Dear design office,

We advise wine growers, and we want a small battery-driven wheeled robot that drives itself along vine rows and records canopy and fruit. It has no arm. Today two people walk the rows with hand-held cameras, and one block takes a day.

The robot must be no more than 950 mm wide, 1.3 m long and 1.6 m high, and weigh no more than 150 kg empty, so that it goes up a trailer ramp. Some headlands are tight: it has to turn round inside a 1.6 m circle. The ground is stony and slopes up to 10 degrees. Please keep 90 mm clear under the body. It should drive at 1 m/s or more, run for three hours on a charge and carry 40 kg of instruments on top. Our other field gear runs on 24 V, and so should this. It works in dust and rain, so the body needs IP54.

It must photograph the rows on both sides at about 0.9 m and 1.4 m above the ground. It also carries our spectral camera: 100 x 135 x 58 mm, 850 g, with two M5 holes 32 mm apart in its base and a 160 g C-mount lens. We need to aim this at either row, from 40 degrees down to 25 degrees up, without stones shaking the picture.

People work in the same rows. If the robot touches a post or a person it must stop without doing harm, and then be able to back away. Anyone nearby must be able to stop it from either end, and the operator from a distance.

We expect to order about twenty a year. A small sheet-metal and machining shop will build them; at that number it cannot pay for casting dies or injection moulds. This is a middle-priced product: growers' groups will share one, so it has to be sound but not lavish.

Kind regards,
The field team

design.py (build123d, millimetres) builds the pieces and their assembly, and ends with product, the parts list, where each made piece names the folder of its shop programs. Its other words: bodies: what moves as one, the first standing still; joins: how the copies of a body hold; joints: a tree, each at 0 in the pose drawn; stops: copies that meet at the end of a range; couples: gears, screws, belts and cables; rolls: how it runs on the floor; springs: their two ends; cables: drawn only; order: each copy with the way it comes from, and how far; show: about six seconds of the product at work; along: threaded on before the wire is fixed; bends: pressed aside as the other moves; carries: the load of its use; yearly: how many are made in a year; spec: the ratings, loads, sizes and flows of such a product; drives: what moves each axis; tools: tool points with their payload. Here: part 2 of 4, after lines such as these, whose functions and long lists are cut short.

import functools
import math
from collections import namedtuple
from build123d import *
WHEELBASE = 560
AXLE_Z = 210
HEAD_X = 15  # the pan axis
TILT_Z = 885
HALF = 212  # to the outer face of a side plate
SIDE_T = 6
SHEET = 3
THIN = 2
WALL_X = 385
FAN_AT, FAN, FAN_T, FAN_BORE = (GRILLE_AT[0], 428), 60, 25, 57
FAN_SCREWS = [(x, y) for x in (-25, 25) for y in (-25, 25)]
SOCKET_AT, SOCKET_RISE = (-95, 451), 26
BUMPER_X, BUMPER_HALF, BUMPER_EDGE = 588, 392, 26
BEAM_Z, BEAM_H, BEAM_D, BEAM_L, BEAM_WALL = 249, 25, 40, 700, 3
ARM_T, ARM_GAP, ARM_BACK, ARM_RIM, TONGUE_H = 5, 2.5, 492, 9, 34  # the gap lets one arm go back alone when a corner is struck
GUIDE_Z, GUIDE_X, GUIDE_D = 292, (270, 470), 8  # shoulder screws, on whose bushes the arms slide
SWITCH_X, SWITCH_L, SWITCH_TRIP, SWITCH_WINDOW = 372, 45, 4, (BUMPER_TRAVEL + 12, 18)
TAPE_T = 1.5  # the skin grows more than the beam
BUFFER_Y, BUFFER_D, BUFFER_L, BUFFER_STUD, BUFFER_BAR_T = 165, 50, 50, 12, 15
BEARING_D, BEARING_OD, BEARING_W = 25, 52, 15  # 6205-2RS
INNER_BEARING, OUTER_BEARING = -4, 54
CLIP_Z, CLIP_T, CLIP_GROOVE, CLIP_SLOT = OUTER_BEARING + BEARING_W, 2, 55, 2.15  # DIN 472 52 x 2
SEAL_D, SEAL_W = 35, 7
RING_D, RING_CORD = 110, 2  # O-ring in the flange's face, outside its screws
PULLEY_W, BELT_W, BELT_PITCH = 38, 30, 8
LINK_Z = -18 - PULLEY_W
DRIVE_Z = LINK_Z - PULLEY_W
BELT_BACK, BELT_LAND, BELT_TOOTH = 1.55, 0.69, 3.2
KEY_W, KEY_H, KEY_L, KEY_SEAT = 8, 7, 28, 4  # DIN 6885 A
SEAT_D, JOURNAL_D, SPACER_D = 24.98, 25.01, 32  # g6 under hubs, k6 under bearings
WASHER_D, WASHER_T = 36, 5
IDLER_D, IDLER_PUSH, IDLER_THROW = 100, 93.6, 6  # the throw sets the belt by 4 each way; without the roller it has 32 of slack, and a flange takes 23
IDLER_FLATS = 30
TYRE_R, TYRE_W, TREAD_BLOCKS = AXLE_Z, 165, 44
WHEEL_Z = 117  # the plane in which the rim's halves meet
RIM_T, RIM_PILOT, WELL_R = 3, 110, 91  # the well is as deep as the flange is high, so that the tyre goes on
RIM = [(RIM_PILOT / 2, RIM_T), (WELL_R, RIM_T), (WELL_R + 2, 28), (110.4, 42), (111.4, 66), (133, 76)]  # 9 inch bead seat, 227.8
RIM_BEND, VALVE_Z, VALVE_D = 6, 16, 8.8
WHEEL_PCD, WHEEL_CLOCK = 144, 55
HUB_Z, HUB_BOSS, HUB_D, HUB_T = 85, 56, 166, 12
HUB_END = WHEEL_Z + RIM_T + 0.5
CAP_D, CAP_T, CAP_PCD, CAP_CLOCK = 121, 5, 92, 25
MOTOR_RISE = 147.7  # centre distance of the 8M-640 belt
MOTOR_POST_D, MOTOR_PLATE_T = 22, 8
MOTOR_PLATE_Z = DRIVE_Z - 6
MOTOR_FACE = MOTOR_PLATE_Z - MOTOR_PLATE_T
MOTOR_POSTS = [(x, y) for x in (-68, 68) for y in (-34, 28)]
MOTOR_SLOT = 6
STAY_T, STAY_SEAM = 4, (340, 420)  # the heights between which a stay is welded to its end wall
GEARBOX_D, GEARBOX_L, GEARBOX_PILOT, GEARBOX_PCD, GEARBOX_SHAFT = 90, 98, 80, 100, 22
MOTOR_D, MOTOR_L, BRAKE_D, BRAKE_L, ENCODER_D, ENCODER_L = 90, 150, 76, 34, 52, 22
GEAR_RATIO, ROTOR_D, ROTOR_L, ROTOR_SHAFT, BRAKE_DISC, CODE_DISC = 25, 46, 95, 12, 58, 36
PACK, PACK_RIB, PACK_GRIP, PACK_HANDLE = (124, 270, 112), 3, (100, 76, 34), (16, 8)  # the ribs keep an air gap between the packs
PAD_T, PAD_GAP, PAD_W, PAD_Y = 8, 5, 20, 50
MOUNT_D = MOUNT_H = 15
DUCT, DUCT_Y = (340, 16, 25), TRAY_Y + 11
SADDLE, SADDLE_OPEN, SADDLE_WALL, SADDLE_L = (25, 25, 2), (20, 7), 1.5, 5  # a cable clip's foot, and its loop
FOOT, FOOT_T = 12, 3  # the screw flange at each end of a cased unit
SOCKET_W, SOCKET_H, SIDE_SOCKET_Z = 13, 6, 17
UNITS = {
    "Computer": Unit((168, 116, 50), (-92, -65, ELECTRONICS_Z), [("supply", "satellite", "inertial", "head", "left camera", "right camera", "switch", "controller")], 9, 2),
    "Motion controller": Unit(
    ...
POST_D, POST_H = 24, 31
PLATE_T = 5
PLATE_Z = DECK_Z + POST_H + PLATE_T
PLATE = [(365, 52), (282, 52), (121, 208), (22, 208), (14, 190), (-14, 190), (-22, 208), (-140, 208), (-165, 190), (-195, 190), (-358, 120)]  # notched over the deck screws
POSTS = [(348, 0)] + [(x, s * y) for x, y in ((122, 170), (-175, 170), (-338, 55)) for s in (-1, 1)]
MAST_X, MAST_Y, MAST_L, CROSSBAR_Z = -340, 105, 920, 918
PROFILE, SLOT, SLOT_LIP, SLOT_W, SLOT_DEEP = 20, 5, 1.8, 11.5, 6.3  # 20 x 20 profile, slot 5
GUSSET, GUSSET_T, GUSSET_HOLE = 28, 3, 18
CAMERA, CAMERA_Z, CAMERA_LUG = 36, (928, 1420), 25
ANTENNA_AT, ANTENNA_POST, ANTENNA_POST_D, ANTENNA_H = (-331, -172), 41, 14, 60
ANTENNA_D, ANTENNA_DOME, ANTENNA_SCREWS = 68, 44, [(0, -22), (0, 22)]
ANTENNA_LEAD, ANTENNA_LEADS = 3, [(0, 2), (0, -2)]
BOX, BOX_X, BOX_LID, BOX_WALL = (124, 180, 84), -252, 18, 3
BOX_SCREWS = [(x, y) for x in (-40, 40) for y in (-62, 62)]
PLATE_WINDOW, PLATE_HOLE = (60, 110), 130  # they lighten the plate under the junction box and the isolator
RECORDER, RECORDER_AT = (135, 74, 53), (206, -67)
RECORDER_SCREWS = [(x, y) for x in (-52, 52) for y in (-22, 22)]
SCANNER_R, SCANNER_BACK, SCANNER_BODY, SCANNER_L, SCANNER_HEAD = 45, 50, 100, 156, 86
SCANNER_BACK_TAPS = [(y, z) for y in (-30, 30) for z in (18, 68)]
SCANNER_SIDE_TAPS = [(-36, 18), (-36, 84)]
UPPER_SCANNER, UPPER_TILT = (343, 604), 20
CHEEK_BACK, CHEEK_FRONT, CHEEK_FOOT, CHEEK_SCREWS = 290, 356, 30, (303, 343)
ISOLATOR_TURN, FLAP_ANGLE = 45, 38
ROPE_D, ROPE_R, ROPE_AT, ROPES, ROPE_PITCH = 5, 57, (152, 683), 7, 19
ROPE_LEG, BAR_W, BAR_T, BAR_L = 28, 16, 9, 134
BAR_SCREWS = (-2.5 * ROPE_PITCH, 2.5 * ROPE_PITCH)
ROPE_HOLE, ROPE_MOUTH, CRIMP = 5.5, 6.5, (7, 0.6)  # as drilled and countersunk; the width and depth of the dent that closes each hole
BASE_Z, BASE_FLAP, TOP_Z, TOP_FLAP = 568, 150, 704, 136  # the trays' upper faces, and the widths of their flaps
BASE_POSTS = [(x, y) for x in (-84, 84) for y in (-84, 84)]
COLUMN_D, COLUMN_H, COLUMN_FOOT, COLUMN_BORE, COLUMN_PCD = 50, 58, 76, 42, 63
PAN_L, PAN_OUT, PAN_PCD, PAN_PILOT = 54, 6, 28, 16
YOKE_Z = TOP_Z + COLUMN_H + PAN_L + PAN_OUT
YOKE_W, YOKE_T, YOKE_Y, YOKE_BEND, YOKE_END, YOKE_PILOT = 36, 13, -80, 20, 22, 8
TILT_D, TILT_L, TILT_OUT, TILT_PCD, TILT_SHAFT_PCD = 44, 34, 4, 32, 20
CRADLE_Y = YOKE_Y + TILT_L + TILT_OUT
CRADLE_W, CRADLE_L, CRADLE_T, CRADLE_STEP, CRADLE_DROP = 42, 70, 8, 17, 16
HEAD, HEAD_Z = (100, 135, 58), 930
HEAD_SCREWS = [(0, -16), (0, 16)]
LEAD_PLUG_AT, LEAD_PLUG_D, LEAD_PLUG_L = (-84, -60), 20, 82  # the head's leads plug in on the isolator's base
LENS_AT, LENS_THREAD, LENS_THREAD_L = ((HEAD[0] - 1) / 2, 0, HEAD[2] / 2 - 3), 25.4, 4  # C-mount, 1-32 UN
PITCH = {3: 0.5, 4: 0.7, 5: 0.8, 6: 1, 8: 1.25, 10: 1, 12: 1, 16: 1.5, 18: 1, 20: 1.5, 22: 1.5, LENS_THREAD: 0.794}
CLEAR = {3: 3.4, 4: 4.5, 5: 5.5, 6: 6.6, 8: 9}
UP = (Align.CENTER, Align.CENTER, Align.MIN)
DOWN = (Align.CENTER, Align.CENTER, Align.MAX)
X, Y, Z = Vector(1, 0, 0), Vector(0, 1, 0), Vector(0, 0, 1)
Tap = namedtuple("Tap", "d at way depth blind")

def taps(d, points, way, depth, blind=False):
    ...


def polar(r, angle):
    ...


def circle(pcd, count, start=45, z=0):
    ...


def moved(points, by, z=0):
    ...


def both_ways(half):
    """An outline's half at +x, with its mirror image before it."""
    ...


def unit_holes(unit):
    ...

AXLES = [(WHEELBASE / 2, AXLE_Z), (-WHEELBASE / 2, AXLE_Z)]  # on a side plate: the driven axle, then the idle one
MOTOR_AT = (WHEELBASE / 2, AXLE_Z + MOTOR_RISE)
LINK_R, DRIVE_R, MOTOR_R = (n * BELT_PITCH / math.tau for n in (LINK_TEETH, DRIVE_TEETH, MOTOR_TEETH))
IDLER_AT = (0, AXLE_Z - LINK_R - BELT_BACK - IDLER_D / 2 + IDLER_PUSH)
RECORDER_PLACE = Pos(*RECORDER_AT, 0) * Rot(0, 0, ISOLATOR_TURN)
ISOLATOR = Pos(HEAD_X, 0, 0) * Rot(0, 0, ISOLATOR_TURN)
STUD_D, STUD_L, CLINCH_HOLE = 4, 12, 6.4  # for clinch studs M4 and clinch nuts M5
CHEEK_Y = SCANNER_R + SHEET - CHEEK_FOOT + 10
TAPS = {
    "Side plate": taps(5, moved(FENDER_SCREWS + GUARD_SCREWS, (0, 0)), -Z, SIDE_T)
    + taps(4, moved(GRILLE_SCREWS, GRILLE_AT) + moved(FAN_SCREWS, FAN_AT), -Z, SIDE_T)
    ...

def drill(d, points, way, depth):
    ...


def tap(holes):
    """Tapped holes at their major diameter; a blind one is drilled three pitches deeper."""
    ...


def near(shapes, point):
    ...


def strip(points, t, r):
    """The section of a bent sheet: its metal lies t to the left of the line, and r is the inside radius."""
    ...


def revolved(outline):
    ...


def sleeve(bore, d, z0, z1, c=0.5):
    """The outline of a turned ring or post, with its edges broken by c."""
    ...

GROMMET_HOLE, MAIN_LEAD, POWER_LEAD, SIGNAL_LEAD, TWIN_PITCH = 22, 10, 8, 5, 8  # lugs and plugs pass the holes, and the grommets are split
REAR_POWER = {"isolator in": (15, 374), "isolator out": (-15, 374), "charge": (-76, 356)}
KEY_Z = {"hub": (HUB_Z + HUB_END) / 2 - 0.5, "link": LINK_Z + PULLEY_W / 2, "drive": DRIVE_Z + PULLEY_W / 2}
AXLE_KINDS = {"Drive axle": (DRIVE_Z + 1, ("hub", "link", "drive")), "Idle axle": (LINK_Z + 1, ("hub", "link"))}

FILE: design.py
def axle_outline(start):
    seat, journal, end = SEAT_D / 2, JOURNAL_D / 2, HUB_END - 1
    return [
        (0, start), (seat - 1, start), (seat, start + 1), (seat, INNER_BEARING - 2), (journal, INNER_BEARING - 1), (journal, CLIP_Z),
        (SPACER_D / 2, CLIP_Z), (SPACER_D / 2, CLIP_Z + 1), (SEAL_D / 2, CLIP_Z + 4), (SEAL_D / 2, HUB_Z - 0.5), (SEAL_D / 2 - 0.5, HUB_Z),
        (seat, HUB_Z), (seat, end - 1), (seat - 1, end), (0, end),
    ]  # fmt: skip


def axle(name):
    start, keys = AXLE_KINDS[name]
    with BuildPart() as shaft:
        with BuildSketch(Plane.XZ):
            Polygon(*axle_outline(start), align=None)
        revolve(axis=Axis.Z)
        with BuildSketch(Plane.XZ.offset(KEY_SEAT - BEARING_D / 2)):  # DIN 6885 keyways
            with Locations(*[(0, KEY_Z[key]) for key in keys]):
                SlotOverall(KEY_L + 0.2, KEY_W, rotation=90)
        extrude(amount=-KEY_H, mode=Mode.SUBTRACT)
        tap(TAPS[name])
    return shaft.part


def make_drive_axle():
    return axle("Drive axle")


def make_idle_axle():
    return axle("Idle axle")


BEARING_SPACER = sleeve(BEARING_D + 0.2, SPACER_D, INNER_BEARING + BEARING_W, OUTER_BEARING)
PULLEY_SPACER = sleeve(BEARING_D + 0.2, SPACER_D, LINK_Z + PULLEY_W, INNER_BEARING)
AXLE_WASHER = sleeve(CLEAR[8], WASHER_D, -WASHER_T, 0)
MOTOR_POST = sleeve(0, MOTOR_POST_D, 0, -SIDE_T - MOTOR_PLATE_Z)
DECK_POST = sleeve(0, POST_D, 0, POST_H)
ISOLATOR_POST = sleeve(0, 16, 0, BASE_Z - SHEET - PLATE_Z)
ANTENNA_STEM = sleeve(0, ANTENNA_POST_D, 0, ANTENNA_H)


def turned(outline, holes=()):
    with BuildPart() as piece:
        with BuildSketch(Plane.XZ):
            Polygon(*outline, align=None)
        revolve(axis=Axis.Z)
        tap(holes)
    return piece.part


def make_bearing_spacer():
    return turned(BEARING_SPACER)


def make_pulley_spacer():
    return turned(PULLEY_SPACER)


def make_axle_washer():
    return turned(AXLE_WASHER)


def make_motor_post():
    return turned(MOTOR_POST, TAPS["Motor post"])


HUB_FACE = WHEEL_Z - RIM_T
HUB = [
    (BEARING_D / 2 + 0.8, HUB_Z), (HUB_BOSS / 2 - 1, HUB_Z), (HUB_BOSS / 2, HUB_Z + 1), (HUB_BOSS / 2, HUB_FACE - HUB_T - 3), (HUB_BOSS / 2 + 3, HUB_FACE - HUB_T),
    (HUB_D / 2 - 1, HUB_FACE - HUB_T), (HUB_D / 2, HUB_FACE - HUB_T + 1), (HUB_D / 2, HUB_FACE - 1), (HUB_D / 2 - 1, HUB_FACE),
    (RIM_PILOT / 2 - 0.2, HUB_FACE), (RIM_PILOT / 2 - 0.2, HUB_END - 0.8), (RIM_PILOT / 2 - 1, HUB_END),
    (BEARING_D / 2 + 0.5, HUB_END), (BEARING_D / 2, HUB_END - 0.5), (BEARING_D / 2, HUB_Z + 0.8),
]  # fmt: skip
KEYWAY_TO = BEARING_D / 2 + 3.3


def make_hub():
    with BuildPart() as hub:
        with BuildSketch(Plane.XZ):
            Polygon(*HUB, align=None)
        revolve(axis=Axis.Z)
        with Locations((KEYWAY_TO / 2, 0, HUB_Z)):
            Box(KEYWAY_TO, KEY_W, HUB_END - HUB_Z, align=UP, mode=Mode.SUBTRACT)
        tap(TAPS["Hub"])
    return hub.part


def make_hub_cap():  # it is also the axle's end washer
    with BuildPart() as cap:
        Cylinder(CAP_D / 2, CAP_T, align=UP)
        drill(CLEAR[8], [(0, 0)], Z, CAP_T)
        drill(CLEAR[6], circle(CAP_PCD, 3, CAP_CLOCK), Z, CAP_T)
    return cap.part


RIM_HOLES = circle(WHEEL_PCD, 8, WHEEL_CLOCK)
INNER_RIM_HOLES = [(x, -y, z) for x, y, z in RIM_HOLES]
VALVE_WAY = Vector(polar(1, 192))
VALVE_AT = VALVE_WAY * (WELL_R + 1) + Z * VALVE_Z


def rim_half(holes):
    with BuildPart() as rim:
        with BuildSketch(Plane.XZ):
            add(strip(RIM, -RIM_T, RIM_BEND))
        revolve(axis=Axis.Z)
        drill(CLEAR[8], holes, Z, RIM_T)
    return rim.part


def make_outer_rim():
    with BuildPart() as rim:
        add(rim_half(RIM_HOLES))
        drill(VALVE_D, [VALVE_AT - 2 * VALVE_WAY], VALVE_WAY, RIM_T + 4)
    return rim.part


def make_inner_rim():
    return rim_half(INNER_RIM_HOLES)


def make_motor_plate():  # slotted, to tension the drive belt
    with BuildPart() as plate:
        with BuildSketch():
            RectangleRounded(2 * MOTOR_POSTS[-1][0] + MOTOR_POST_D + 4, GEARBOX_D + 24, 12)
            Circle(GEARBOX_PILOT / 2 + 0.15, mode=Mode.SUBTRACT)
            with Locations(*MOTOR_POSTS):
                SlotCenterToCenter(MOTOR_SLOT, CLEAR[8], rotation=90, mode=Mode.SUBTRACT)
        extrude(amount=MOTOR_PLATE_T)
        drill(CLEAR[6], circle(GEARBOX_PCD, 4), Z, MOTOR_PLATE_T)
    return plate.part


def make_motor_stay():  # it takes the drive belt's pull to the end wall; in the side plate's coordinates
    holes, r = moved(MOTOR_POSTS[2:], MOTOR_AT), MOTOR_POST_D / 2
    (x, low, _), (_, high, _) = holes
    with BuildPart() as stay:
        with BuildSketch() as outline:
            Polygon((x - r, low - r), (x + r, low - r), *[(WALL_X - SHEET, z) for z in STAY_SEAM], (x + r, high + r), (x - r, high + r), align=None)
            fillet([v for v in outline.vertices() if v.X < x + 2 * r], 8)
        extrude(amount=-STAY_T)
        drill(CLEAR[8], holes, -Z, STAY_T)
    return stay.part


# ================================================================ sensor deck
def make_deck_post():
    return turned(DECK_POST, TAPS["Deck post"])


def make_isolator_post():
    return turned(ISOLATOR_POST, TAPS["Isolator post"])


def make_antenna_post():
    return turned(ANTENNA_STEM, TAPS["Antenna post"])


def on(place, points):
    return [(place * Pos(*p)).position for p in points]


def make_sensor_plate():
    with BuildPart() as plate:
        with BuildSketch() as outline:
            Polygon(*PLATE, *[(x, -y) for x, y in PLATE[::-1]], align=None)
            fillet(outline.vertices(), 8)
            with Locations((BOX_X, 0)):
                RectangleRounded(*PLATE_WINDOW, 10, mode=Mode.SUBTRACT)
            with Locations((HEAD_X, 0)):
                Circle(PLATE_HOLE / 2, mode=Mode.SUBTRACT)
        extrude(amount=PLATE_T)
        drill(CLEAR[6], POSTS + on(ISOLATOR, BASE_POSTS), Z, PLATE_T)
        drill(CLEAR[5], [(MAST_X, s * MAST_Y) for s in (-1, 1)], Z, PLATE_T)
        drill(CLEAR[4], moved(BOX_SCREWS, (BOX_X, 0)) + on(RECORDER_PLACE, RECORDER_SCREWS), Z, PLATE_T)
        tap(TAPS["Sensor plate"])
    return plate.part


def profile_section():
    face, lip, floor = PROFILE / 2, PROFILE / 2 - SLOT_LIP, PROFILE / 2 - SLOT_DEEP
    with BuildSketch() as section:
        RectangleRounded(PROFILE, PROFILE, 1.5)
        Circle((5 - PITCH[5]) / 2, mode=Mode.SUBTRACT)
        with PolarLocations(0, 4):
            Polygon(*both_ways([(floor - 1.1, floor), (SLOT_W / 2, SLOT_W / 2 + 1.1), (SLOT_W / 2, lip), (SLOT / 2, lip), (SLOT / 2, face + 1)]), align=None, mode=Mode.SUBTRACT)
    return section.sketch


CROSSBAR_L = 2 * MAST_Y - PROFILE


def make_mast():
    with BuildPart() as mast:
        extrude(profile_section(), amount=MAST_L)
        tap(TAPS["Mast"])
    return mast.part


def make_crossbar():
    with BuildPart() as bar:
        extrude(profile_section(), amount=CROSSBAR_L / 2, both=True)
    return bar.part


def make_antenna_plate():
    with BuildPart() as plate:
        with BuildSketch() as outline:
            Circle(ANTENNA_D / 2)
            with Locations((ANTENNA_POST / 2, 0)):
                SlotCenterToCenter(ANTENNA_POST, 20)
            fillet([v for v in outline.vertices() if abs(v.Y) > 1 and v.X < ANTENNA_POST - 1], 4)
        extrude(amount=PLATE_T)
        drill(14, [(0, 0)], Z, PLATE_T)
        drill(CLEAR[6], [(ANTENNA_POST, 0)], Z, PLATE_T)
        drill(CLEAR[4], ANTENNA_SCREWS, Z, PLATE_T)
    return plate.part


UPPER = Pos(UPPER_SCANNER[0], 0, UPPER_SCANNER[1]) * Rot(0, 90 - UPPER_TILT, 0) * Rot(0, 0, 180)  # the tilted scanner lies on its back


def cheek(side):
    """One side of the tilted scanner's bracket, with its foot turned in."""
    low, high, front = -SCANNER_BACK - 5, 20, SCANNER_BODY + 6
    corner = lambda n, s: Vector(UPPER_SCANNER) + Vector(polar(s, UPPER_TILT)) + Vector(polar(n, UPPER_TILT + 90))
    at_x = lambda n, x: corner(n, (x - corner(n, 0).X) / math.cos(math.radians(UPPER_TILT)))
    with BuildPart() as plate:
        with BuildSketch(Plane.XZ) as outline:
            Polygon((CHEEK_BACK, PLATE_Z), (CHEEK_FRONT, PLATE_Z), at_x(low, CHEEK_FRONT), corner(low, front), corner(high, front), at_x(high, CHEEK_BACK), align=None)
            fillet(near(outline.vertices(), at_x(high, CHEEK_BACK)), 58)
            fillet([near(outline.vertices(), p) for p in (at_x(low, CHEEK_FRONT), corner(low, front), corner(high, front))], 5)
        extrude(amount=2 * SCANNER_R, both=True)
        with BuildSketch(Plane.YZ):
            outer = side * (SCANNER_R + SHEET)
            add(strip([(outer - side * CHEEK_FOOT, PLATE_Z), (outer, PLATE_Z), (outer, TOP_Z)], side * SHEET, SHEET))
        extrude(amount=BUMPER_X, mode=Mode.INTERSECT)
        with BuildSketch(Plane.XY.offset(PLATE_Z)):
            with Locations(*[(x, side * CHEEK_Y) for x in CHEEK_SCREWS]):
                Circle(CLEAR[5] / 2)
        extrude(amount=SHEET, mode=Mode.SUBTRACT)
        drill(CLEAR[5], on(UPPER, [(n, 0, s) for n, s in SCANNER_SIDE_TAPS]), side * Y, 2 * SCANNER_R)
    return plate.part


def make_left_cheek():
    return cheek(1)


def make_right_cheek():
    with BuildPart() as plate:
        add(cheek(1))
        mirror(about=Plane.XZ, mode=Mode.REPLACE)
    return plate.part


def make_scanner_guard():  # x runs along the scanner from its base
    with BuildPart() as guard:
        with BuildSketch() as outline:
            with Locations((6, 0)):
                Rectangle(SCANNER_L - 14, 2 * SCANNER_R - 4, align=(Align.MIN, Align.CENTER))
            fillet(outline.vertices().group_by(Axis.X)[-1], 30)
            fillet(outline.vertices().group_by(Axis.X)[0], 4)
        extrude(amount=SHEET)
        drill(CLEAR[5], [(z, y) for y, z in SCANNER_BACK_TAPS], Z, SHEET)
    return guard.part


# ================================================================ wire-rope isolator and sensor head
ALONG, ACROSS = Vector(polar(1, FLAP_ANGLE)), Vector(polar(1, FLAP_ANGLE + 90))  # up a flap, and square to it


def bar_seat(side):
    """Where a rope bar meets its flap, as (radius, height): side -1 on the base, 1 under the top tray."""
    return Vector(ROPE_AT) + ACROSS * side * (ROPE_R + BAR_T / 2) - ALONG * (ROPE_LEG - BAR_W / 2)


def isolator_tray(side, top, width):
    """A cross of sheet whose four flaps rise to the rope bars."""
    seat = bar_seat(side) + ACROSS * (SHEET if side > 0 else 0)
    root, tip = seat - ALONG * ((seat.Y - top) / ALONG.Y), seat + ALONG * (BAR_W / 2 + 1)
    with BuildPart() as arm:
        with BuildSketch(Plane.XZ):
            add(strip(both_ways([(root.X, 0), (tip.X, tip.Y - top)]), -SHEET, SHEET))
        extrude(amount=width / 2, both=True)
        for end in (1, -1):
            drill(CLEAR[4], [(end * seat.X, y, seat.Y - top) for y in BAR_SCREWS], -Vector(end * ACROSS.X, 0, ACROSS.Y), SHEET)
    with BuildPart() as tray:
        with PolarLocations(0, 2, angular_range=180):
            add(arm.part)
    return tray.part


def make_isolator_base():
    with BuildPart() as tray:
        add(isolator_tray(-1, BASE_Z, BASE_FLAP))
        with BuildSketch():
            RectangleRounded(2 * BASE_POSTS[-1][0] + 26, 2 * BASE_POSTS[-1][0] + 26, 10)
        extrude(amount=-SHEET)
        drill(CLEAR[6], BASE_POSTS, -Z, SHEET)
        drill(90, [(0, 0)], -Z, SHEET)
        drill(16.2, [LEAD_PLUG_AT], -Z, SHEET)
    return tray.part


def make_isolator_top():
    with BuildPart() as tray:
        add(isolator_tray(1, TOP_Z, TOP_FLAP))
        drill(CLEAR[4], circle(COLUMN_PCD, 4, 0), -Z, SHEET)
        drill(GROMMET_HOLE, [(0, 0)], -Z, SHEET)
    return tray.part


ROPE_Y = [(k - (ROPES - 1) / 2) * ROPE_PITCH for k in range(ROPES)]
ROPE_MOUTHS = [(BAR_W / 2, y, BAR_T / 2) for y in ROPE_Y]


def rope_bar(hole):
    with BuildPart() as bar:
        Box(BAR_W, BAR_L, BAR_T, align=UP)
        drill(hole, ROPE_MOUTHS, -X, BAR_W)
        with Locations(*[Plane(p, z_dir=-X) for p in ROPE_MOUTHS]):
            Cone(ROPE_MOUTH / 2, 0, ROPE_MOUTH / 2, align=UP, mode=Mode.SUBTRACT)
        tap(TAPS["Rope bar"])
    return bar.part


def make_rope_bar():  # crimped onto the ropes' ends
    with BuildPart() as bar:
        add(rope_bar(ROPE_D))
        with Locations(*[(0, y, BAR_T) for y in ROPE_Y]):
            Box(BAR_W, *CRIMP, align=DOWN, mode=Mode.SUBTRACT)
    return bar.part


COLUMN = [
    (COLUMN_BORE / 2 + 0.5, 0), (COLUMN_FOOT / 2 - 0.5, 0), (COLUMN_FOOT / 2, 0.5), (COLUMN_FOOT / 2, 5.5), (COLUMN_FOOT / 2 - 0.5, 6),
    (COLUMN_D / 2 + 1, 6), (COLUMN_D / 2, 7), (COLUMN_D / 2, COLUMN_H - 0.5), (COLUMN_D / 2 - 0.5, COLUMN_H),
    (PAN_PILOT / 2 + 0.55, COLUMN_H), (PAN_PILOT / 2 + 0.05, COLUMN_H - 0.5), (PAN_PILOT / 2 + 0.05, COLUMN_H - 7), (COLUMN_BORE / 2, COLUMN_H - 7), (COLUMN_BORE / 2, 0.5),
]  # fmt: skip


def make_column():
    with BuildPart() as column:
        with BuildSketch(Plane.XZ):
            Polygon(*COLUMN, align=None)
        revolve(axis=Axis.Z)
        drill(CLEAR[4], circle(PAN_PCD, 4, z=COLUMN_H), -Z, 7)
        tap(TAPS["Column"])
    return column.part


YOKE_RISE = TILT_Z - YOKE_Z
YOKE_LINE = [(YOKE_END, YOKE_T), (YOKE_Y, YOKE_T), (YOKE_Y, YOKE_RISE + YOKE_END)]
YOKE_HOLES = [(x, YOKE_Y, YOKE_RISE + z) for x, z, _ in circle(TILT_PCD, 4)]


def make_yoke():  # the origin is the middle of the pan actuator's output
    with BuildPart() as yoke:
        with BuildSketch(Plane.YZ):
            add(strip(YOKE_LINE, YOKE_T, YOKE_BEND))
        extrude(amount=YOKE_W / 2, both=True)
        drill(CLEAR[4], circle(PAN_PCD, 4), Z, YOKE_T)
        drill(YOKE_PILOT, [(0, 0)], Z, YOKE_T)  # the output's pilot
        drill(CLEAR[4], YOKE_HOLES, -Y, YOKE_T)
    return yoke.part


CRADLE_TOP = HEAD_Z - TILT_Z
CRADLE_HOLES = [(x, CRADLE_Y, z) for x, z, _ in circle(TILT_SHAFT_PCD, 4)]


def make_cradle():  # the origin is where the two axes of the head cross
    with BuildPart() as cradle:
        with BuildSketch(Plane.YZ) as side:
            knee = (CRADLE_Y + CRADLE_T, CRADLE_STEP)
            Polygon((CRADLE_Y, -CRADLE_DROP), (knee[0], -CRADLE_DROP), knee, (CRADLE_Y + CRADLE_L, CRADLE_STEP), (CRADLE_Y + CRADLE_L, CRADLE_TOP), (CRADLE_Y, CRADLE_TOP), align=None)
            fillet(near(side.vertices(), knee), 6.5)
        extrude(amount=CRADLE_W / 2, both=True)
        drill(CLEAR[3], CRADLE_HOLES, Y, CRADLE_T)
        drill(CLEAR[5], moved(HEAD_SCREWS, (0, 0), CRADLE_TOP), -Z, CRADLE_TOP - CRADLE_STEP)
    return cradle.part


# ================================================================ bought: fasteners
HEADS = {
    "ISO7380": {3: (5.7, 1.65, 2), 4: (7.6, 2.2, 2.5), 5: (9.5, 2.75, 3), 6: (10.5, 3.3, 4), 8: (14, 4.4, 5)},
    "ISO4762": {3: (5.5, 3, 2.5), 4: (7, 4, 3), 5: (8.5, 5, 4), 6: (10, 6, 5), 8: (13, 8, 6)},
    "ISO4017": {8: (13, 5.3, 0)},
}  # the head's width and height, and the hexagon key


@functools.cache
def make_screw(standard, d, length):
    width, height, key = HEADS[standard][d]
    with BuildPart() as screw:
        Cylinder(d / 2, length, align=DOWN)
        if standard == "ISO4762":
            Cylinder(width / 2, height, align=UP)
        elif standard == "ISO4017":
            with BuildSketch():
                RegularPolygon(width / 2, 6, major_radius=False)
            extrude(amount=height)
        else:
            with BuildSketch(Plane.XZ):
                with BuildLine():
                    Polyline((0.65 * key, height), (0, height), (0, 0), (width / 2, 0), (width / 2, 0.15 * height))
                    RadiusArc((0.65 * key, height), (width / 2, 0.15 * height), 0.62 * width)
                make_face()
            revolve(axis=Axis.Z)
        if key:
            with BuildSketch(Plane.XY.offset(height)):
                RegularPolygon(key / 2, 6, major_radius=False)
            extrude(amount=-0.55 * height, mode=Mode.SUBTRACT)
    return screw.part


def make_nut(d, flats, height):
    with BuildPart() as nut:
        with BuildSketch():
            RegularPolygon(flats / 2, 6, major_radius=False)
            Circle(d / 2, mode=Mode.SUBTRACT)
        extrude(amount=height)
    return nut.part


def make_ring(bore, d, length):
    with BuildPart() as ring:
        Cylinder(d / 2, length, align=UP)
        Cylinder(bore / 2, length, align=UP, mode=Mode.SUBTRACT)
    return ring.part


def make_floor_stud():  # its flush head is left out
    with BuildPart() as stud:
        Cylinder(STUD_D / 2, STUD_L, align=UP)
    return stud.part


def make_clinch_nut():
    return revolved([(2.5, -0.9), (3.2, -0.9), (3.2, 0), (4.35, 0), (4.35, 2), (2.5, 2)])


SHOULDER_L, SHOULDER_THREAD = ARM_T + 2 * ARM_GAP, 9


def make_shoulder_screw():  # the origin is the end of the shoulder
    with BuildPart() as screw:
        Cylinder(3, SHOULDER_THREAD, align=DOWN)
        Cylinder(GUIDE_D / 2, SHOULDER_L, align=UP)
        with Locations((0, 0, SHOULDER_L)):
            Cylinder(6.5, 5.5, align=UP)
        with BuildSketch(Plane.XY.offset(SHOULDER_L + 5.5)):
            RegularPolygon(2, 6, major_radius=False)
        extrude(amount=-3.3, mode=Mode.SUBTRACT)
    return screw.part


# the bumpers' guide bush
FLANGED_BUSH_BORE = 8  # shaft diameter
FLANGED_BUSH_OD = 10  # housing bore
FLANGED_BUSH_L = 10  # length in all, flange included
FLANGED_BUSH_FLANGE = 15  # flange diameter
FLANGED_BUSH_T = 1  # flange thickness
FLANGED_BUSH_CH = 0.8  # length of the lead-in outside


def make_flanged_bush_bush():
    with BuildPart() as bush:
        with Locations((0, 0, FLANGED_BUSH_T - FLANGED_BUSH_L)):
            Cylinder(FLANGED_BUSH_OD / 2, FLANGED_BUSH_L, align=(Align.CENTER, Align.CENTER, Align.MIN))
        chamfer(bush.edges().filter_by(GeomType.CIRCLE).sort_by(Axis.Z)[0], FLANGED_BUSH_CH, FLANGED_BUSH_CH * math.tan(math.radians(30)), reference=bush.faces().filter_by(GeomType.CYLINDER)[0])
        Cylinder(FLANGED_BUSH_FLANGE / 2, FLANGED_BUSH_T, align=(Align.CENTER, Align.CENTER, Align.MIN))
        Cylinder(FLANGED_BUSH_BORE / 2, 3 * FLANGED_BUSH_L, mode=Mode.SUBTRACT)
        rims = bush.edges().filter_by(GeomType.CIRCLE)
        chamfer(rims.group_by(Axis.Z)[-1].sort_by(SortBy.RADIUS)[0], 0.3 * FLANGED_BUSH_T)
        fillet(rims.group_by(Axis.Z)[-1].sort_by(SortBy.RADIUS)[-1], 0.2 * FLANGED_BUSH_T)
    return bush.part


def make_buffer():  # its steel plate and stud are drawn as part of it
    r = BUFFER_D / 2
    return revolved([(0, -BUFFER_STUD), (4, -BUFFER_STUD), (4, 0), (r, 0), (r, BUFFER_L - 4), (r - 4, BUFFER_L), (0, BUFFER_L)])


def make_drain():  # a sintered disc lies across its bore
    with BuildPart() as plug:
        with BuildSketch():
            RegularPolygon(7, 6, major_radius=False)
        extrude(amount=-4)
        Cylinder(5, SHEET, align=UP)
        drill(6, [(0, 0, SHEET)], -Z, SHEET + 2)
    return plug.part


NUT_T = 3.4


def make_slot_nut():  # its shoulders lie on z = 0, the slot runs along x
    with BuildPart() as nut:
        with BuildSketch(Plane.YZ):
            Polygon(*both_ways([(3.3, -NUT_T), (4.6, -2), (4.6, 0), (SLOT / 2 - 0.1, 0), (SLOT / 2 - 0.1, 0.6)]), align=None)
        extrude(amount=6, both=True)
        Cylinder(2, 4 * NUT_T, mode=Mode.SUBTRACT)
    return nut.part


def make_gusset():  # its legs lie along x and z
    with BuildPart() as gusset:
        with BuildSketch(Plane.XZ):
            Polygon((0, 0), (GUSSET, 0), (GUSSET, GUSSET_T), (GUSSET_T, GUSSET), (0, GUSSET), align=None)
        extrude(amount=PROFILE / 2, both=True)
        with Locations((GUSSET_T, 0, GUSSET_T)):
            Box(GUSSET, PROFILE - 5, GUSSET, align=(Align.MIN, Align.CENTER, Align.MIN), mode=Mode.SUBTRACT)
        drill(CLEAR[4], [(GUSSET_HOLE, 0, 0)], Z, GUSSET_T)
        drill(CLEAR[4], [(0, 0, GUSSET_HOLE)], X, GUSSET_T)
    return gusset.part


def make_cable_tie():
    with BuildPart() as tie:
        with BuildSketch():
            with Locations((-PROFILE / 2 - 2.5, 6)):
                Rectangle(4, 5)
            with Locations((2, 0)):  # round the mast and the cameras' leads
                RectangleRounded(PROFILE + 6.4, PROFILE + 2.4, 2.7)
                RectangleRounded(PROFILE + 4, PROFILE, 1.5, mode=Mode.SUBTRACT)
        extrude(amount=4)
    return tie.part


def make_gland():  # M16 x 1.5, with a seal for the antenna's two leads
    with BuildPart() as gland:
        add(revolved([(5, -8), (8, -8), (8, 5), (10, 5), (10, 18), (7.5, 23), (0, 23), (0, 12), (5, 12)]))
        add(make_nut(16, 19, 3.5))
        drill(ANTENNA_LEAD, ANTENNA_LEADS, Z, 23)
    return gland.part


DECK_SOCKET_ENDS = (-20, 16)


def make_deck_socket():  # an M12 socket at each end
    low, high = DECK_SOCKET_ENDS
    with BuildPart() as socket:
        add(revolved([(0, low), (6, low), (6, -8), (8, -8), (8, 3.5), (7, 3.5), (7, high), (0, high)]))
        add(make_nut(16, 19, 3.5))
    return socket.part


def make_grommet(lead, count=1):
    seat, lip = GROMMET_HOLE / 2, GROMMET_HOLE / 2 + 2
    with BuildPart() as grommet:
        add(revolved([(0, -SHEET - 2), (lip, -SHEET - 2), (lip, -SHEET), (seat, -SHEET), (seat, 0), (lip, 0), (lip, 2), (0, 2)]))
        with GridLocations(TWIN_PITCH, 0, count, 1):
            Hole(lead / 2)
    return grommet.part


def make_tube_plug():
    with BuildPart() as cap:
        Box(BEAM_D, BEAM_H, 3, align=UP)
        Box(BEAM_D - 2 * BEAM_WALL + 1.2, BEAM_H - 2 * BEAM_WALL + 0.8, 12, align=DOWN)
        with Locations((0, 0, -1)):
            Box(BEAM_D - 2 * BEAM_WALL - 4, BEAM_H - 2 * BEAM_WALL - 4, 12, align=DOWN, mode=Mode.SUBTRACT)
    return cap.part


def make_cable_duct():  # duct and lid as one
    length, width, height = DUCT
    with BuildPart() as duct:
        Box(length, width, height, align=UP)
        with Locations((0, 0, 1)):
            Box(length, width - 2, height - 2, align=UP, mode=Mode.SUBTRACT)
    return duct.part


def make_cable_clip():  # the leads run along x; drawn latched
    width, height = SADDLE_OPEN
    with BuildPart() as clip:
        Box(*SADDLE, align=UP)
        with Locations((0, 0, SADDLE[2])):
            Box(SADDLE_L, width + 2 * SADDLE_WALL, height + SADDLE_WALL, align=UP)
            Box(SADDLE_L, width, height, align=UP, mode=Mode.SUBTRACT)
    return clip.part


def make_bumper_tape():
    with BuildPart() as tape:
        Box(TAPE_T, BEAM_L, BEAM_H - 1)
    return tape.part


def make_rubber_mount():
    with BuildPart() as mount:
        Cylinder(MOUNT_D / 2, MOUNT_H, align=UP)
        drill(4, [(0, 0, 0)], Z, 5.5)
        drill(4, [(0, 0, MOUNT_H)], -Z, 5.5)
    return mount.part


# ================================================================ bought: drive parts
def make_circlip():
    with BuildPart() as clip:
        with BuildSketch():
            Circle(CLIP_GROOVE / 2)
            with Locations((0, -0.9)):
                Circle(CLIP_GROOVE / 2 - 3.8, mode=Mode.SUBTRACT)
            with Locations((-6.3, -23.6), (6.3, -23.6)):
                Circle(2.8)
                Circle(1.25, mode=Mode.SUBTRACT)
            Rectangle(7.6, CLIP_GROOVE, align=(Align.CENTER, Align.MAX), mode=Mode.SUBTRACT)
        extrude(amount=CLIP_T)
    return clip.part


def make_shaft_seal():  # its air side lies on z = 0
    r, h = SEAL_D / 2, (BEARING_OD - SEAL_D) / 2
    section = [(0.93, 0), (1, 0.1), (1, 0.9), (0.93, 1), (0.72, 1), (0.72, 0.28), (0.25, 0.28), (0.3, 0.9), (0.19, 0.95), (0, 0.72), (0.15, 0.25), (0, 0.1), (0, 0.04), (0.18, 0)]
    return revolved([(r + a * h, b * SEAL_W) for a, b in section])


def make_o_ring():
    with BuildPart() as ring:
        Torus((RING_D + RING_CORD) / 2, RING_CORD / 2)
    return ring.part


def make_key():
    with BuildPart() as key:
        with BuildSketch():
            SlotOverall(KEY_L, KEY_W)
        extrude(amount=KEY_H)
    return key.part

def make_pulley(teeth, bore, key, keyway, flange=2):
    """An 8M pulley, with one groove and the keyway toward +y. The drive pulley has no flanges, so that it slides into its belt."""
    r = teeth * BELT_PITCH / math.tau - BELT_LAND
    with BuildPart() as pulley:
        with BuildSketch(Plane.XY.offset(flange)):
            Circle(r)
            with PolarLocations(r, teeth, 90):
                Polygon((0.3, -3.3), (0.3, 3.3), (-3.5, 1.7), (-3.5, -1.7), align=None, mode=Mode.SUBTRACT)
        extrude(amount=PULLEY_W - 2 * flange)
        if flange:
            with Locations((0, 0, 0), (0, 0, PULLEY_W - flange)):
                Cylinder(r + 4, flange, align=UP)
        if r > 40:
            with BuildSketch(Plane.XY, Plane.XY.offset(PULLEY_W - 14)):
                Circle(r - 9)
                Circle(23, mode=Mode.SUBTRACT)
            extrude(amount=14, mode=Mode.SUBTRACT)
        Cylinder(bore / 2, PULLEY_W, align=UP, mode=Mode.SUBTRACT)
        Box(key, bore / 2 + keyway, PULLEY_W, align=(Align.CENTER, Align.MIN, Align.MIN), mode=Mode.SUBTRACT)
    return pulley.part


def belt_runs(wheels):
    """Clockwise round wheels (x, y, pitch radius; negative for an idler on the back): each run's heading and length."""
    runs = []
    for (x0, y0, r0), (x1, y1, r1) in zip(wheels, wheels[1:] + wheels[:1]):
        span = math.hypot(x1 - x0, y1 - y0)
        runs.append((math.atan2(y1 - y0, x1 - x0) - math.asin((r0 - r1) / span), math.sqrt(span**2 - (r0 - r1) ** 2)))
    return runs


def belt_stretches(wheels):
    """The belt's straight runs and wraps in turn, as (length, point at s along it and h outside the pitch line)."""
    runs, found = belt_runs(wheels), []
    for k, (heading, length) in enumerate(runs):
        (x0, y0, r0), (x1, y1, r1) = wheels[k], wheels[(k + 1) % len(wheels)]
        wrap = math.copysign(1, r1) * (heading - runs[(k + 1) % len(runs)][0]) % math.tau
        found.append((length, lambda s, h, x=x0, y=y0, r=r0, a=heading: (x - (r + h) * math.sin(a) + s * math.cos(a), y + (r + h) * math.cos(a) + s * math.sin(a))))
        found.append((wrap * abs(r1), lambda s, h, x=x1, y=y1, r=r1, a=heading: (x - (r + h) * math.sin(a - s / r), y + (r + h) * math.cos(a - s / r))))
    return found


LINK_WHEELS = [(-WHEELBASE / 2, 0, LINK_R), (WHEELBASE / 2, 0, LINK_R), (0, IDLER_AT[1] - AXLE_Z, -IDLER_D / 2 - BELT_BACK)]
DRIVE_WHEELS = [(0, 0, DRIVE_R), (0, MOTOR_RISE, MOTOR_R)]
MOTOR_HEADING, MOTOR_RUN = belt_runs(DRIVE_WHEELS)[0]
MOTOR_CLOCK = math.degrees(MOTOR_HEADING - (DRIVE_R * MOTOR_HEADING - MOTOR_RUN) % BELT_PITCH / MOTOR_R)  # the motor's pulley in mesh


def make_belt(wheels, teeth):
    stretches = belt_stretches(wheels)
    total = sum(length for length, _ in stretches)

    def point(s, h):
        s %= total
        for length, at in stretches:
            if s <= length:
                return at(s, h)
            s -= length

    first = wheels[0][2] * belt_runs(wheels)[0][0]
    tooth = [(-2.6, 0), (-1.3, BELT_TOOTH), (1.3, BELT_TOOTH), (2.6, 0)]
    with BuildPart() as belt:
        with BuildSketch():
            with BuildLine():
                for k, (length, at) in enumerate(stretches):
                    ends = [at(s, BELT_BACK) for s in (0, length / 2, length)]
                    ThreePointArc(*ends) if k % 2 else Line(ends[0], ends[2])
            make_face()
            Polygon(*[point(first + k * total / teeth + u, -BELT_LAND - h) for k in range(teeth) for u, h in tooth], align=None, mode=Mode.SUBTRACT)
        extrude(amount=BELT_W / 2, both=True)
    return belt.part


IDLER_TOP, IDLER_END = LINK_Z + PULLEY_W - 2, LINK_Z + 2


def make_idler_stud():  # an eccentric: a spanner on its hexagon turns it about its screw, and sets the belt's tension
    with BuildPart() as stud:
        add(revolved([(0, -SIDE_T), (9.95, -SIDE_T), (9.95, IDLER_END - 0.1), (13, IDLER_END - 0.1), (13, LINK_Z), (0, LINK_Z)]))
        with BuildSketch(Plane.XY.offset(-SIDE_T)):
            RegularPolygon(IDLER_FLATS / 2, 6, major_radius=False)
        extrude(amount=IDLER_TOP + SIDE_T + 0.1)
        drill(8, [(IDLER_THROW, 0, -SIDE_T)], -Z, 12)
    return stud.part


def make_idler_roller():
    width = IDLER_TOP - IDLER_END
    with BuildPart() as roller:
        add(make_ring(20, IDLER_D, width))
        with BuildSketch(Plane.XY, Plane.XY.offset(width - 14)):
            Circle(IDLER_D / 2 - 5)
            Circle(24, mode=Mode.SUBTRACT)
        extrude(amount=14, mode=Mode.SUBTRACT)
    return roller.part


def make_gearbox():  # the origin is the middle of the mounting face
    with BuildPart() as box:
        with BuildSketch():
            RectangleRounded(GEARBOX_D, GEARBOX_D, 12)
        extrude(amount=-16)
        Cylinder(GEARBOX_D / 2 - 1, GEARBOX_L, align=DOWN)
        with BuildSketch(Plane.XY.offset(-GEARBOX_L)):
            RectangleRounded(MOTOR_D, MOTOR_D, 16)
        extrude(amount=18)
        Cylinder(GEARBOX_PILOT / 2, 4, align=UP)
        drill(25.2, [(0, 0, 4)], -Z, 24)
        drill(ROTOR_SHAFT + 0.1, [(0, 0)], -Z, GEARBOX_L)
        drill(6, circle(GEARBOX_PCD, 4), -Z, 14)
    return box.part


ROTOR_PARTS = {  # diameter, length, and where the middle lies
    "core": (ROTOR_D, ROTOR_L, -GEARBOX_L - MOTOR_L / 2),
    "brake disc": (BRAKE_DISC, 5, -GEARBOX_L - MOTOR_L - 8),
    "code disc": (CODE_DISC, 1, -GEARBOX_L - MOTOR_L - BRAKE_L - ENCODER_L / 2),
}
ROTOR_END = ROTOR_PARTS["code disc"][2] - 3


def room_for(part):
    d, length, z = ROTOR_PARTS[part]
    drill(d + 1, [(0, 0, z - length / 2 - 0.5)], Z, length + 1)
    drill(ROTOR_SHAFT + 0.1, [(0, 0)], -Z, 1 - ROTOR_END)


def make_motor_rotor():
    with BuildPart() as rotor:
        with Locations((0, 0, ROTOR_END)):
            Cylinder(ROTOR_SHAFT / 2, -ROTOR_END - 20.4, align=UP)
        for d, length, z in ROTOR_PARTS.values():
            with Locations((0, 0, z)):
                Cylinder(d / 2, length)
    return rotor.part


MOTOR_PLUG = (0, -MOTOR_D / 2 - 10, -GEARBOX_L - MOTOR_L + 24)
RELEASE_AT = (0, BRAKE_D / 2 + 20, -GEARBOX_L - MOTOR_L - 6)  # where the Bowden wire pulls the brake's lever


def make_motor():
    with BuildPart() as motor:
        with Locations((0, 0, -GEARBOX_L)):
            Cylinder(MOTOR_D / 2, MOTOR_L, align=DOWN)
        chamfer(motor.edges(), 1.5)
        with Locations(MOTOR_PLUG):
            Box(28, 20, 34, align=(Align.CENTER, Align.MIN, Align.CENTER))  # the power socket
        with Locations(Vector(RELEASE_AT) + 30 * Z):  # the stop for the Bowden cable's sheath
            with Locations((0, -5)):
                Box(12, 22, 4)
            Cylinder(SIGNAL_LEAD / 2, 4, mode=Mode.SUBTRACT)
        room_for("core")
    return motor.part


def make_brake():
    with BuildPart() as brake:
        with Locations((0, 0, -GEARBOX_L - MOTOR_L)):
            Cylinder(BRAKE_D / 2, BRAKE_L, align=DOWN)
        with Locations((-BRAKE_D / 2, 0, -GEARBOX_L - MOTOR_L - BRAKE_L / 2)):
            Box(16, 14, 14)  # the coil's socket
        with Locations((0, BRAKE_D / 2 + 10, -GEARBOX_L - MOTOR_L - 8)):
            Box(10, 30, 4)  # the hand release
        room_for("brake disc")
    return brake.part


def make_encoder():
    with BuildPart() as encoder:
        with Locations((0, 0, -GEARBOX_L - MOTOR_L - BRAKE_L)):
            Cylinder(ENCODER_D / 2, ENCODER_L, align=DOWN)
            with Locations((-ENCODER_D / 2, 0, -ENCODER_L / 2)):
                Box(16, 14, 12)
        room_for("code disc")
    return encoder.part


SHAFT_SHOULDER = DRIVE_Z - MOTOR_FACE
SHAFT_END = SHAFT_SHOULDER + PULLEY_W - 1


def make_gearbox_shaft():
    with BuildPart() as shaft:
        add(revolved([(0, -19.9), (12.5, -19.9), (12.5, SHAFT_SHOULDER), (GEARBOX_SHAFT / 2, SHAFT_SHOULDER), (GEARBOX_SHAFT / 2, SHAFT_END), (0, SHAFT_END)]))
        with BuildSketch(Plane.XZ):
            with Locations((0, SHAFT_SHOULDER + PULLEY_W / 2)):
                SlotOverall(KEY_L, 6, rotation=90)  # its key, 6 x 6, drawn as part of it
        extrude(amount=-GEARBOX_SHAFT / 2 - 2.5)
        drill(8, [(0, 0, SHAFT_END)], -Z, 19)
    return shaft.part


# ================================================================ bought: wheels
def make_tyre():
    half = TYRE_W / 2
    with BuildPart() as tyre:
        with BuildSketch(Plane.XZ):
            with BuildLine():
                Polyline((122, 50), (111.3, 50), (111.6, 62), (116, 64.8), (134.3, 73.2), (137, 77))  # the bead as moulded, under its seat
                Spline((137, 77), (158, half), (180, half - 2.5))
                Polyline((180, half - 2.5), (181.5, half - 1.3), (183.5, half - 1.8), (184.5, half - 3.8))  # the rib round the sidewall
                Spline((184.5, half - 3.8), (198, 72), (206, 56), (TYRE_R - 0.8, 28), (TYRE_R, 0), tangents=((1, -0.3), (0, -1)))
                Line((TYRE_R, 0), (TYRE_R - 12, 0))
                Spline((TYRE_R - 12, 0), (194, 48), (183, 68), (158, half - 6), (134, 65), (122, 50), tangents=((0, 1), (-0.5, -1)))
            make_face()
            with Locations((TYRE_R, 14)):
                Rectangle(13, 5, mode=Mode.SUBTRACT)
            mirror(about=Plane.XZ)
        revolve(axis=Axis.Z)
        with BuildPart(mode=Mode.PRIVATE) as groove:  # slanted grooves from the crown over each shoulder
            with BuildSketch(Plane(Location((0, 0, 0)) * Location((200, 0, 50), (28, 0, 0)) * Location(Plane.XZ))):
                Polygon((3.6, -34), (16, -34), (16, 44), (-13, 44), (-13, 30), (-5, 20), (1, 2), align=None)
            extrude(amount=4, both=True)
            mirror(about=Plane.XY)
        with PolarLocations(0, TREAD_BLOCKS):
            add(groove.part, mode=Mode.SUBTRACT)
    return tyre.part


def make_valve():  # z points out of the tyre, from the rim's visible face
    return revolved([(0, -8), (6, -8), (6, -4.4), (VALVE_D / 2, -4.4), (VALVE_D / 2, 1.4), (5, 2), (3.5, 10), (3, 12), (4, 12), (4, 21), (0, 21)])


# ================================================================ bought: electrics
def unit_sockets(unit):
    """Each socket's mouth and the way it faces. They stand 20 or more apart, for their plugs."""
    length, width, height = unit.size
    lines = [(row, s * (width / 2 - 10), height + SOCKET_H, Z) for row, s in zip(unit.rows, (1, -1))]
    lines += [(row, s * (width / 2 + SOCKET_H), SIDE_SOCKET_Z, s * Y) for row, s in ((unit.left, 1), (unit.right, -1))]
    return {name: (((k - (len(row) - 1) / 2) * (length - 4) / len(row), y, z), way) for row, y, z, way in lines for k, name in enumerate(row)}


def make_unit(name):  # a cased electronic unit on two screw flanges
    unit = UNITS[name]
    length, width, height = unit.size
    with BuildPart() as case:
        with BuildSketch():
            RectangleRounded(length, width, 3)
        extrude(amount=height)
        Box(length + 2 * FOOT, width - 8, FOOT_T, align=UP)
        if unit.fins:
            with Locations((0, -10, height)):
                with GridLocations(0, (width - 26) / unit.fins, 1, unit.fins):
                    Box(length, (width - 26) / unit.fins - 3, 8, align=DOWN, mode=Mode.SUBTRACT)
        with Locations(*[Plane(mouth, X, way) for mouth, way in unit_sockets(unit).values()]):
            Box(SOCKET_W, SOCKET_W, SOCKET_H, align=DOWN)
        drill(CLEAR[4], unit_holes(unit), Z, FOOT_T)
    return case.part


PACK_SOCKET = (0, -PACK[1] / 2 - 6, 88)


def make_battery():
    with BuildPart() as pack:
        with BuildSketch():
            RectangleRounded(PACK[0], PACK[1], 8)
        extrude(amount=PACK[2])
        fillet(pack.edges().group_by(Axis.Z)[0] + pack.edges().group_by(Axis.Z)[-1], 3)
        with Locations((0, 0, PACK[2] / 2)):
            with GridLocations(0, 2 * PAD_Y, 1, 2):
                Box(PACK[0] + 2 * PACK_RIB, 10, PACK[2] - 16)
        with Locations((0, 0, PACK[2])):  # a sunk handle
            Box(*PACK_GRIP, align=DOWN, mode=Mode.SUBTRACT)
            Box(PACK_GRIP[0], *PACK_HANDLE, align=DOWN)
        with Locations((0, PACK_SOCKET[1] + 2, PACK_SOCKET[2])):
            Box(30, 16, 20)  # a keyed socket, whose plug goes in toward +x
    return pack.part


def make_fan():
    with BuildPart() as frame:
        with BuildSketch():
            RectangleRounded(FAN, FAN, 4)
            Circle(FAN_BORE / 2, mode=Mode.SUBTRACT)
        extrude(amount=FAN_T)
        Cylinder(13, 3, align=UP)
        Box(FAN - 1, 4, 3, align=UP)
        Box(4, FAN - 1, 3, align=UP)
        drill(4.3, FAN_SCREWS, Z, FAN_T)
    return frame.part


def make_fan_rotor():
    with BuildPart() as rotor:
        with Locations((0, 0, 3)):
            Cylinder(13, FAN_T - 4, align=UP)
        with PolarLocations(19.5, 7):
            with Locations((0, 0, 14)):
                Box(15, 1.2, 20, rotation=(48, 0, 0))
    return rotor.part


def make_service_socket():  # with its screwed cap on
    return revolved([(0, -SIDE_T - 12), (6.5, -SIDE_T - 12), (6.5, -SIDE_T - 2), (8, -SIDE_T - 2), (8, 0), (11, 0), (11, SOCKET_RISE - 14), (13, SOCKET_RISE - 14), (13, SOCKET_RISE - 2), (11, SOCKET_RISE), (0, SOCKET_RISE)])


def make_panel_part(d, collar, rise, depth):
    """A control or socket that goes through its panel from the front; its gasket is drawn as part of its collar."""
    return revolved([(0, -depth), (d / 2 - 1.5, -depth), (d / 2 - 1.5, -12), (d / 2, -12), (d / 2, 0), (collar / 2, 0), (collar / 2, rise - 1), (collar / 2 - 1, rise), (0, rise)])


def make_stop_head():
    with BuildPart() as head:
        with Locations((0, 0, 17)):
            Cylinder(20, 17, align=UP)
        fillet(head.edges().group_by(Axis.Z)[-1], 9)
        with Locations((0, 0, 11)):
            Cylinder(9, 6, align=UP)
    return head.part


def make_brake_release():  # pulled and twisted, it locks with both brakes lifted; handle and body are drawn as one
    with BuildPart() as release:
        add(make_panel_part(20, 26, 6, 40))
        Cylinder(4, 32, align=UP)
        with Locations((0, 0, 32)):
            Cylinder(6, 48, rotation=(0, 90, 0))
    return release.part


ISOLATOR_STUDS = [(REAR_POWER[lead][0], 0, -40) for lead in ("isolator in", "isolator out")]


def make_isolator_switch():  # it goes through the panel from behind
    with BuildPart() as switch:
        with Locations((0, 0, -THIN)):
            Cylinder(24, 30, align=DOWN)
            Cylinder(11, 16, align=UP)
        with Locations((0, 0, 14)):
            Box(6, 20, 14, align=UP)
        with Locations(*ISOLATOR_STUDS):
            Cylinder(4, 8, align=UP)
    return switch.part


def make_bumper_switch():  # its face lies on z = 0, flush with the side plate
    return revolved([(0, -SWITCH_L), (5, -SWITCH_L), (5, 10 - SWITCH_L), (6, 10 - SWITCH_L), (6, 0), (0, 0)])


def make_corner_camera():  # the origin is the root of its threaded neck
    with BuildPart() as camera:
        with BuildSketch():
            with Locations((0, 12)):
                RectangleRounded(31, 36, 5)
        extrude(amount=14)
        Cylinder(6, 12, align=DOWN)
        drill(18, [(0, 15, 14)], -Z, 6)
    return camera.part


def make_corner_lens():
    return revolved([(0, 9), (9, 9), (9, 14), (11, 14), (11, 16), (9, 18), (7, 18), (7, 17), (0, 17.5)])


SCANNER_PLUG, SCANNER_SIDE_PLUG = (-20, 0, -18), (-20, -16, -10)  # its lead goes on from below or from the side
SCANNER_TAPS = taps(5, [(-SCANNER_BACK, y, z) for y, z in SCANNER_BACK_TAPS], X, 10) + [Tap(5, Vector(n, side * SCANNER_R, s), -side * Y, 9, False) for n, s in SCANNER_SIDE_TAPS for side in (-1, 1)]


def make_scanner():  # it stands on z = 0 and looks along x
    with BuildPart() as case:
        with BuildSketch():
            Circle(SCANNER_R)
            Rectangle(SCANNER_BACK, 2 * SCANNER_R, align=(Align.MAX, Align.CENTER))
        extrude(amount=SCANNER_BODY)
        fillet(case.edges().group_by(Axis.Z)[0] + case.edges().group_by(Axis.Z)[-1], 3)
        with Locations(SCANNER_PLUG):
            Cylinder(8, -SCANNER_PLUG[2], align=UP)
        with Locations(Plane(SCANNER_SIDE_PLUG, z_dir=Y)):
            Cylinder(6, -SCANNER_SIDE_PLUG[1], align=UP)
        tap(SCANNER_TAPS)
    return case.part


def make_scanner_window():
    r, low, top = SCANNER_HEAD / 2, SCANNER_BODY, SCANNER_L
    return revolved([(0, low), (r - 1, low), (r - 1, low + 10), (r - 7, low + 14), (r - 7, low + 18), (r - 1, top - 16), (r, top - 15), (r, top - 4), (r - 3, top), (r - 11, top), (r - 12, top - 1.5), (0, top - 1.5)])


def make_mast_camera():  # its back lies on z = 0
    with BuildPart() as camera:
        with BuildSketch():
            RectangleRounded(CAMERA, CAMERA, 4)
        extrude(amount=16)
        with BuildSketch():
            with Locations((0, -CAMERA_LUG + 4)):
                RectangleRounded(13, 20, 3)
        extrude(amount=GUSSET_T)
        add(revolved([(0, 16), (9, 16), (9, 25), (7, 25), (6, 23), (0, 24)]))
        drill(CLEAR[4], [(0, -CAMERA_LUG)], Z, GUSSET_T)
    return camera.part


def make_antenna():
    with BuildPart() as dome:
        Cone(ANTENNA_D / 2, ANTENNA_D / 2 - 3, ANTENNA_DOME, align=UP)
        fillet(dome.edges().group_by(Axis.Z)[-1], 22)
        Cylinder(5, 9, align=DOWN)
        drill(4, ANTENNA_SCREWS, Z, 8)
    return dome.part


STRIP_Y, STRIP_Z, STRIP_PITCH = BOX[1] / 2 + 3, 49, 25
STRIP_SOCKETS = [((k - 1.5) * STRIP_PITCH, STRIP_Z) for k in range(4)]
LOW_SOCKETS = [((k - 1) * STRIP_PITCH, STRIP_Z - STRIP_PITCH) for k in range(3)]


def make_junction_box():
    length, width, height = BOX
    with BuildPart() as box:
        with BuildSketch():
            RectangleRounded(length - 8, width - 8, 9)
        extrude(amount=height - BOX_LID, taper=-2)
        with BuildSketch(Plane.XZ):
            with Locations(*LOW_SOCKETS):
                Circle(7)
        extrude(amount=STRIP_Y, both=True)
        with BuildSketch(Plane.XY.offset(10)):
            RectangleRounded(length - 8 - 2 * BOX_WALL, width - 8 - 2 * BOX_WALL, 9)
        extrude(amount=height, mode=Mode.SUBTRACT)
        with Locations((0, 0, 10)):
            Box(70, 130, 24, align=UP)  # the sensors' hub
        drill(4, BOX_SCREWS, Z, 8)
    return box.part


def make_box_lid():
    length, width, height = BOX
    with BuildPart() as lid:
        with BuildSketch(Plane.XY.offset(height - BOX_LID)):
            RectangleRounded(length, width, 11)
        extrude(amount=BOX_LID)
        fillet(lid.edges().group_by(Axis.Z)[-1], 4)
        with BuildSketch(Plane.XY.offset(height - BOX_LID)):
            RectangleRounded(length - 14, width - 14, 22)
        extrude(amount=BOX_LID - BOX_WALL, mode=Mode.SUBTRACT)
        with Locations((0, 0, height)):
            with GridLocations(length - 20, width - 20, 2, 2):
                Cylinder(4, 2, align=DOWN, mode=Mode.SUBTRACT)  # its captive screws
    return lid.part


def make_socket_strip():  # it lies on the box's drafted side
    with BuildPart() as sockets:
        with BuildSketch(Plane.YZ):
            wall = lambda z: BOX[1] / 2 - 4 + z * math.tan(math.radians(2))
            Polygon(*[(y, STRIP_Z + z) for y, z in ((wall(STRIP_Z - 13), -13), (STRIP_Y - 2, -13), (STRIP_Y - 2, 13), (wall(STRIP_Z + 13), 13))], align=None)
        extrude(amount=48, both=True)
        with Locations(*[Plane((x, STRIP_Y, z), z_dir=-Y) for x, z in STRIP_SOCKETS]):
            Cylinder(7, 2, align=UP)
    return sockets.part


RECORDER_SOCKETS = [(-RECORDER[0] / 2 - 6, y, 24) for y in (-20, 0, 20)]


def make_recorder():
    length, width, height = RECORDER
    with BuildPart() as case:
        with BuildSketch():
            RectangleRounded(length - 4, width - 4, 4)
        extrude(amount=height)
        with BuildSketch(Plane.XY, Plane.XY.offset(height - 6)):
            RectangleRounded(length, width, 5)
        extrude(amount=6)
        with Locations((0, -width / 2, 9)):
            Box(8, 5, 12)  # the lid's catch
        with Locations(*[Plane(p, z_dir=X) for p in RECORDER_SOCKETS]):
            Cylinder(7, 9, align=UP)
        drill(4, RECORDER_SCREWS, Z, 8)
    return case.part


def make_rope():  # a U of stainless wire rope, its legs toward -x; its strands are left out
    with BuildPart() as rope:
        with BuildLine(Plane.XZ) as path:
            Line((-ROPE_LEG, -ROPE_R), (0, -ROPE_R))
            ThreePointArc((0, -ROPE_R), (ROPE_R, 0), (0, ROPE_R))
            Line((0, ROPE_R), (-ROPE_LEG, ROPE_R))
        with BuildSketch(Plane(path.line @ 0, z_dir=path.line % 0)):
            Circle(ROPE_D / 2)
        sweep()
    return rope.part


def make_pan_actuator():
    with BuildPart() as case:
        Cylinder(COLUMN_D / 2, PAN_L, align=UP)
        chamfer(case.edges(), 0.8)
        Cylinder(PAN_PILOT / 2, 9, align=DOWN)  # the pilot, with the socket in its end
        drill(38.2, [(0, 0, PAN_L)], -Z, 8)
        drill(4, circle(PAN_PCD, 4), Z, 9)
    return case.part


def make_pan_output():  # its face lies on z = 0
    with BuildPart() as flange:
        add(revolved([(0, -PAN_OUT - 7.9), (19, -PAN_OUT - 7.9), (19, -PAN_OUT + 0.5), (24, -PAN_OUT + 0.5), (24, 0), (3.95, 0), (3.95, 4), (0, 4)]))
        drill(4, circle(PAN_PCD, 4), -Z, 9)
    return flange.part


BARREL_WAY, BARREL_L = Vector(polar(1, 145)), 58


def make_tilt_actuator():  # a worm gear, with the motor's barrel across it
    with BuildPart() as case:
        Cylinder(TILT_D / 2, TILT_L, align=UP)
        with Locations(Plane((0, 0, TILT_L / 2), z_dir=BARREL_WAY)):
            Cylinder(15, BARREL_L, align=UP)
        drill(28.2, [(0, 0, TILT_L)], -Z, 6)
        drill(4, circle(TILT_PCD, 4), Z, 9)
    return case.part


def make_tilt_output():  # its face lies on z = 0
    with BuildPart() as flange:
        Cylinder(14, TILT_OUT + 5.9, align=DOWN)
        drill(3, circle(TILT_SHAFT_PCD, 4), -Z, 8)
    return flange.part


LENS_L, HEAD_PLUG = 84, (HEAD[0] / 2 + 10, 46, HEAD[2] - 14)
LENS_PLUG = (HEAD[0] / 2 + 56, -18, HEAD[2] / 2 - 3)


def make_spectral_camera():
    length, width, height = HEAD
    with BuildPart() as camera:
        with BuildSketch():
            RectangleRounded(length - 1, width - 1, 2)
        extrude(amount=height)
        with BuildSketch(Plane.XY, Plane.XY.offset(height - 3)):
            RectangleRounded(length, width, 2.5)
        extrude(amount=3)
        drill(13, [(0, -width / 2, height / 2)], Y, 5)  # the light sensor's port
        with Locations(Plane(HEAD_PLUG, z_dir=-X)):
            Cylinder(7, 11, align=UP)
        drill(5, HEAD_SCREWS, Z, 9)
        drill(LENS_THREAD, [LENS_AT], -X, LENS_THREAD_L + 3)
    return camera.part


def make_lead_plug():  # the plug and its panel socket are drawn as one
    r = LEAD_PLUG_D / 2
    return revolved([(0, -12), (8, -12), (8, 0), (r + 1, 0), (r + 1, 4), (r - 2, 4), (r - 2, 10), (r, 11), (r, 28), (r - 1, 29), (r - 1, LEAD_PLUG_L - 8), (r - 4, LEAD_PLUG_L), (0, LEAD_PLUG_L)])


def make_camera_lens():
    mount = [(0, -LENS_THREAD_L), (LENS_THREAD / 2, -LENS_THREAD_L), (LENS_THREAD / 2, 0)]
    return revolved([*mount, (15, 0), (15, 18), (18, 20), (18, 44), (17, 44), (17, 48), (18, 48), (18, 66), (20, 70), (20, LENS_L), (17, LENS_L), (15, LENS_L - 5), (0, LENS_L - 3)])


# ================================================================ where each copy stands
HERE, TURNED, FLIP = Location(), Rot(0, 0, 180), Rot(180, 0, 0)
ENDS = [HERE, TURNED]  # front, rear
SIDES = [end * Location(Plane.XZ.offset(HALF)) for end in ENDS]  # right, left: z runs outward from the side plate
HUBS = [side * Pos(*axle) for side in SIDES for axle in AXLES]
WHEELS = ["right front wheel", "right rear wheel", "left rear wheel", "left front wheel"]
DRIVEN, IDLE = HUBS[::2], HUBS[1::2]
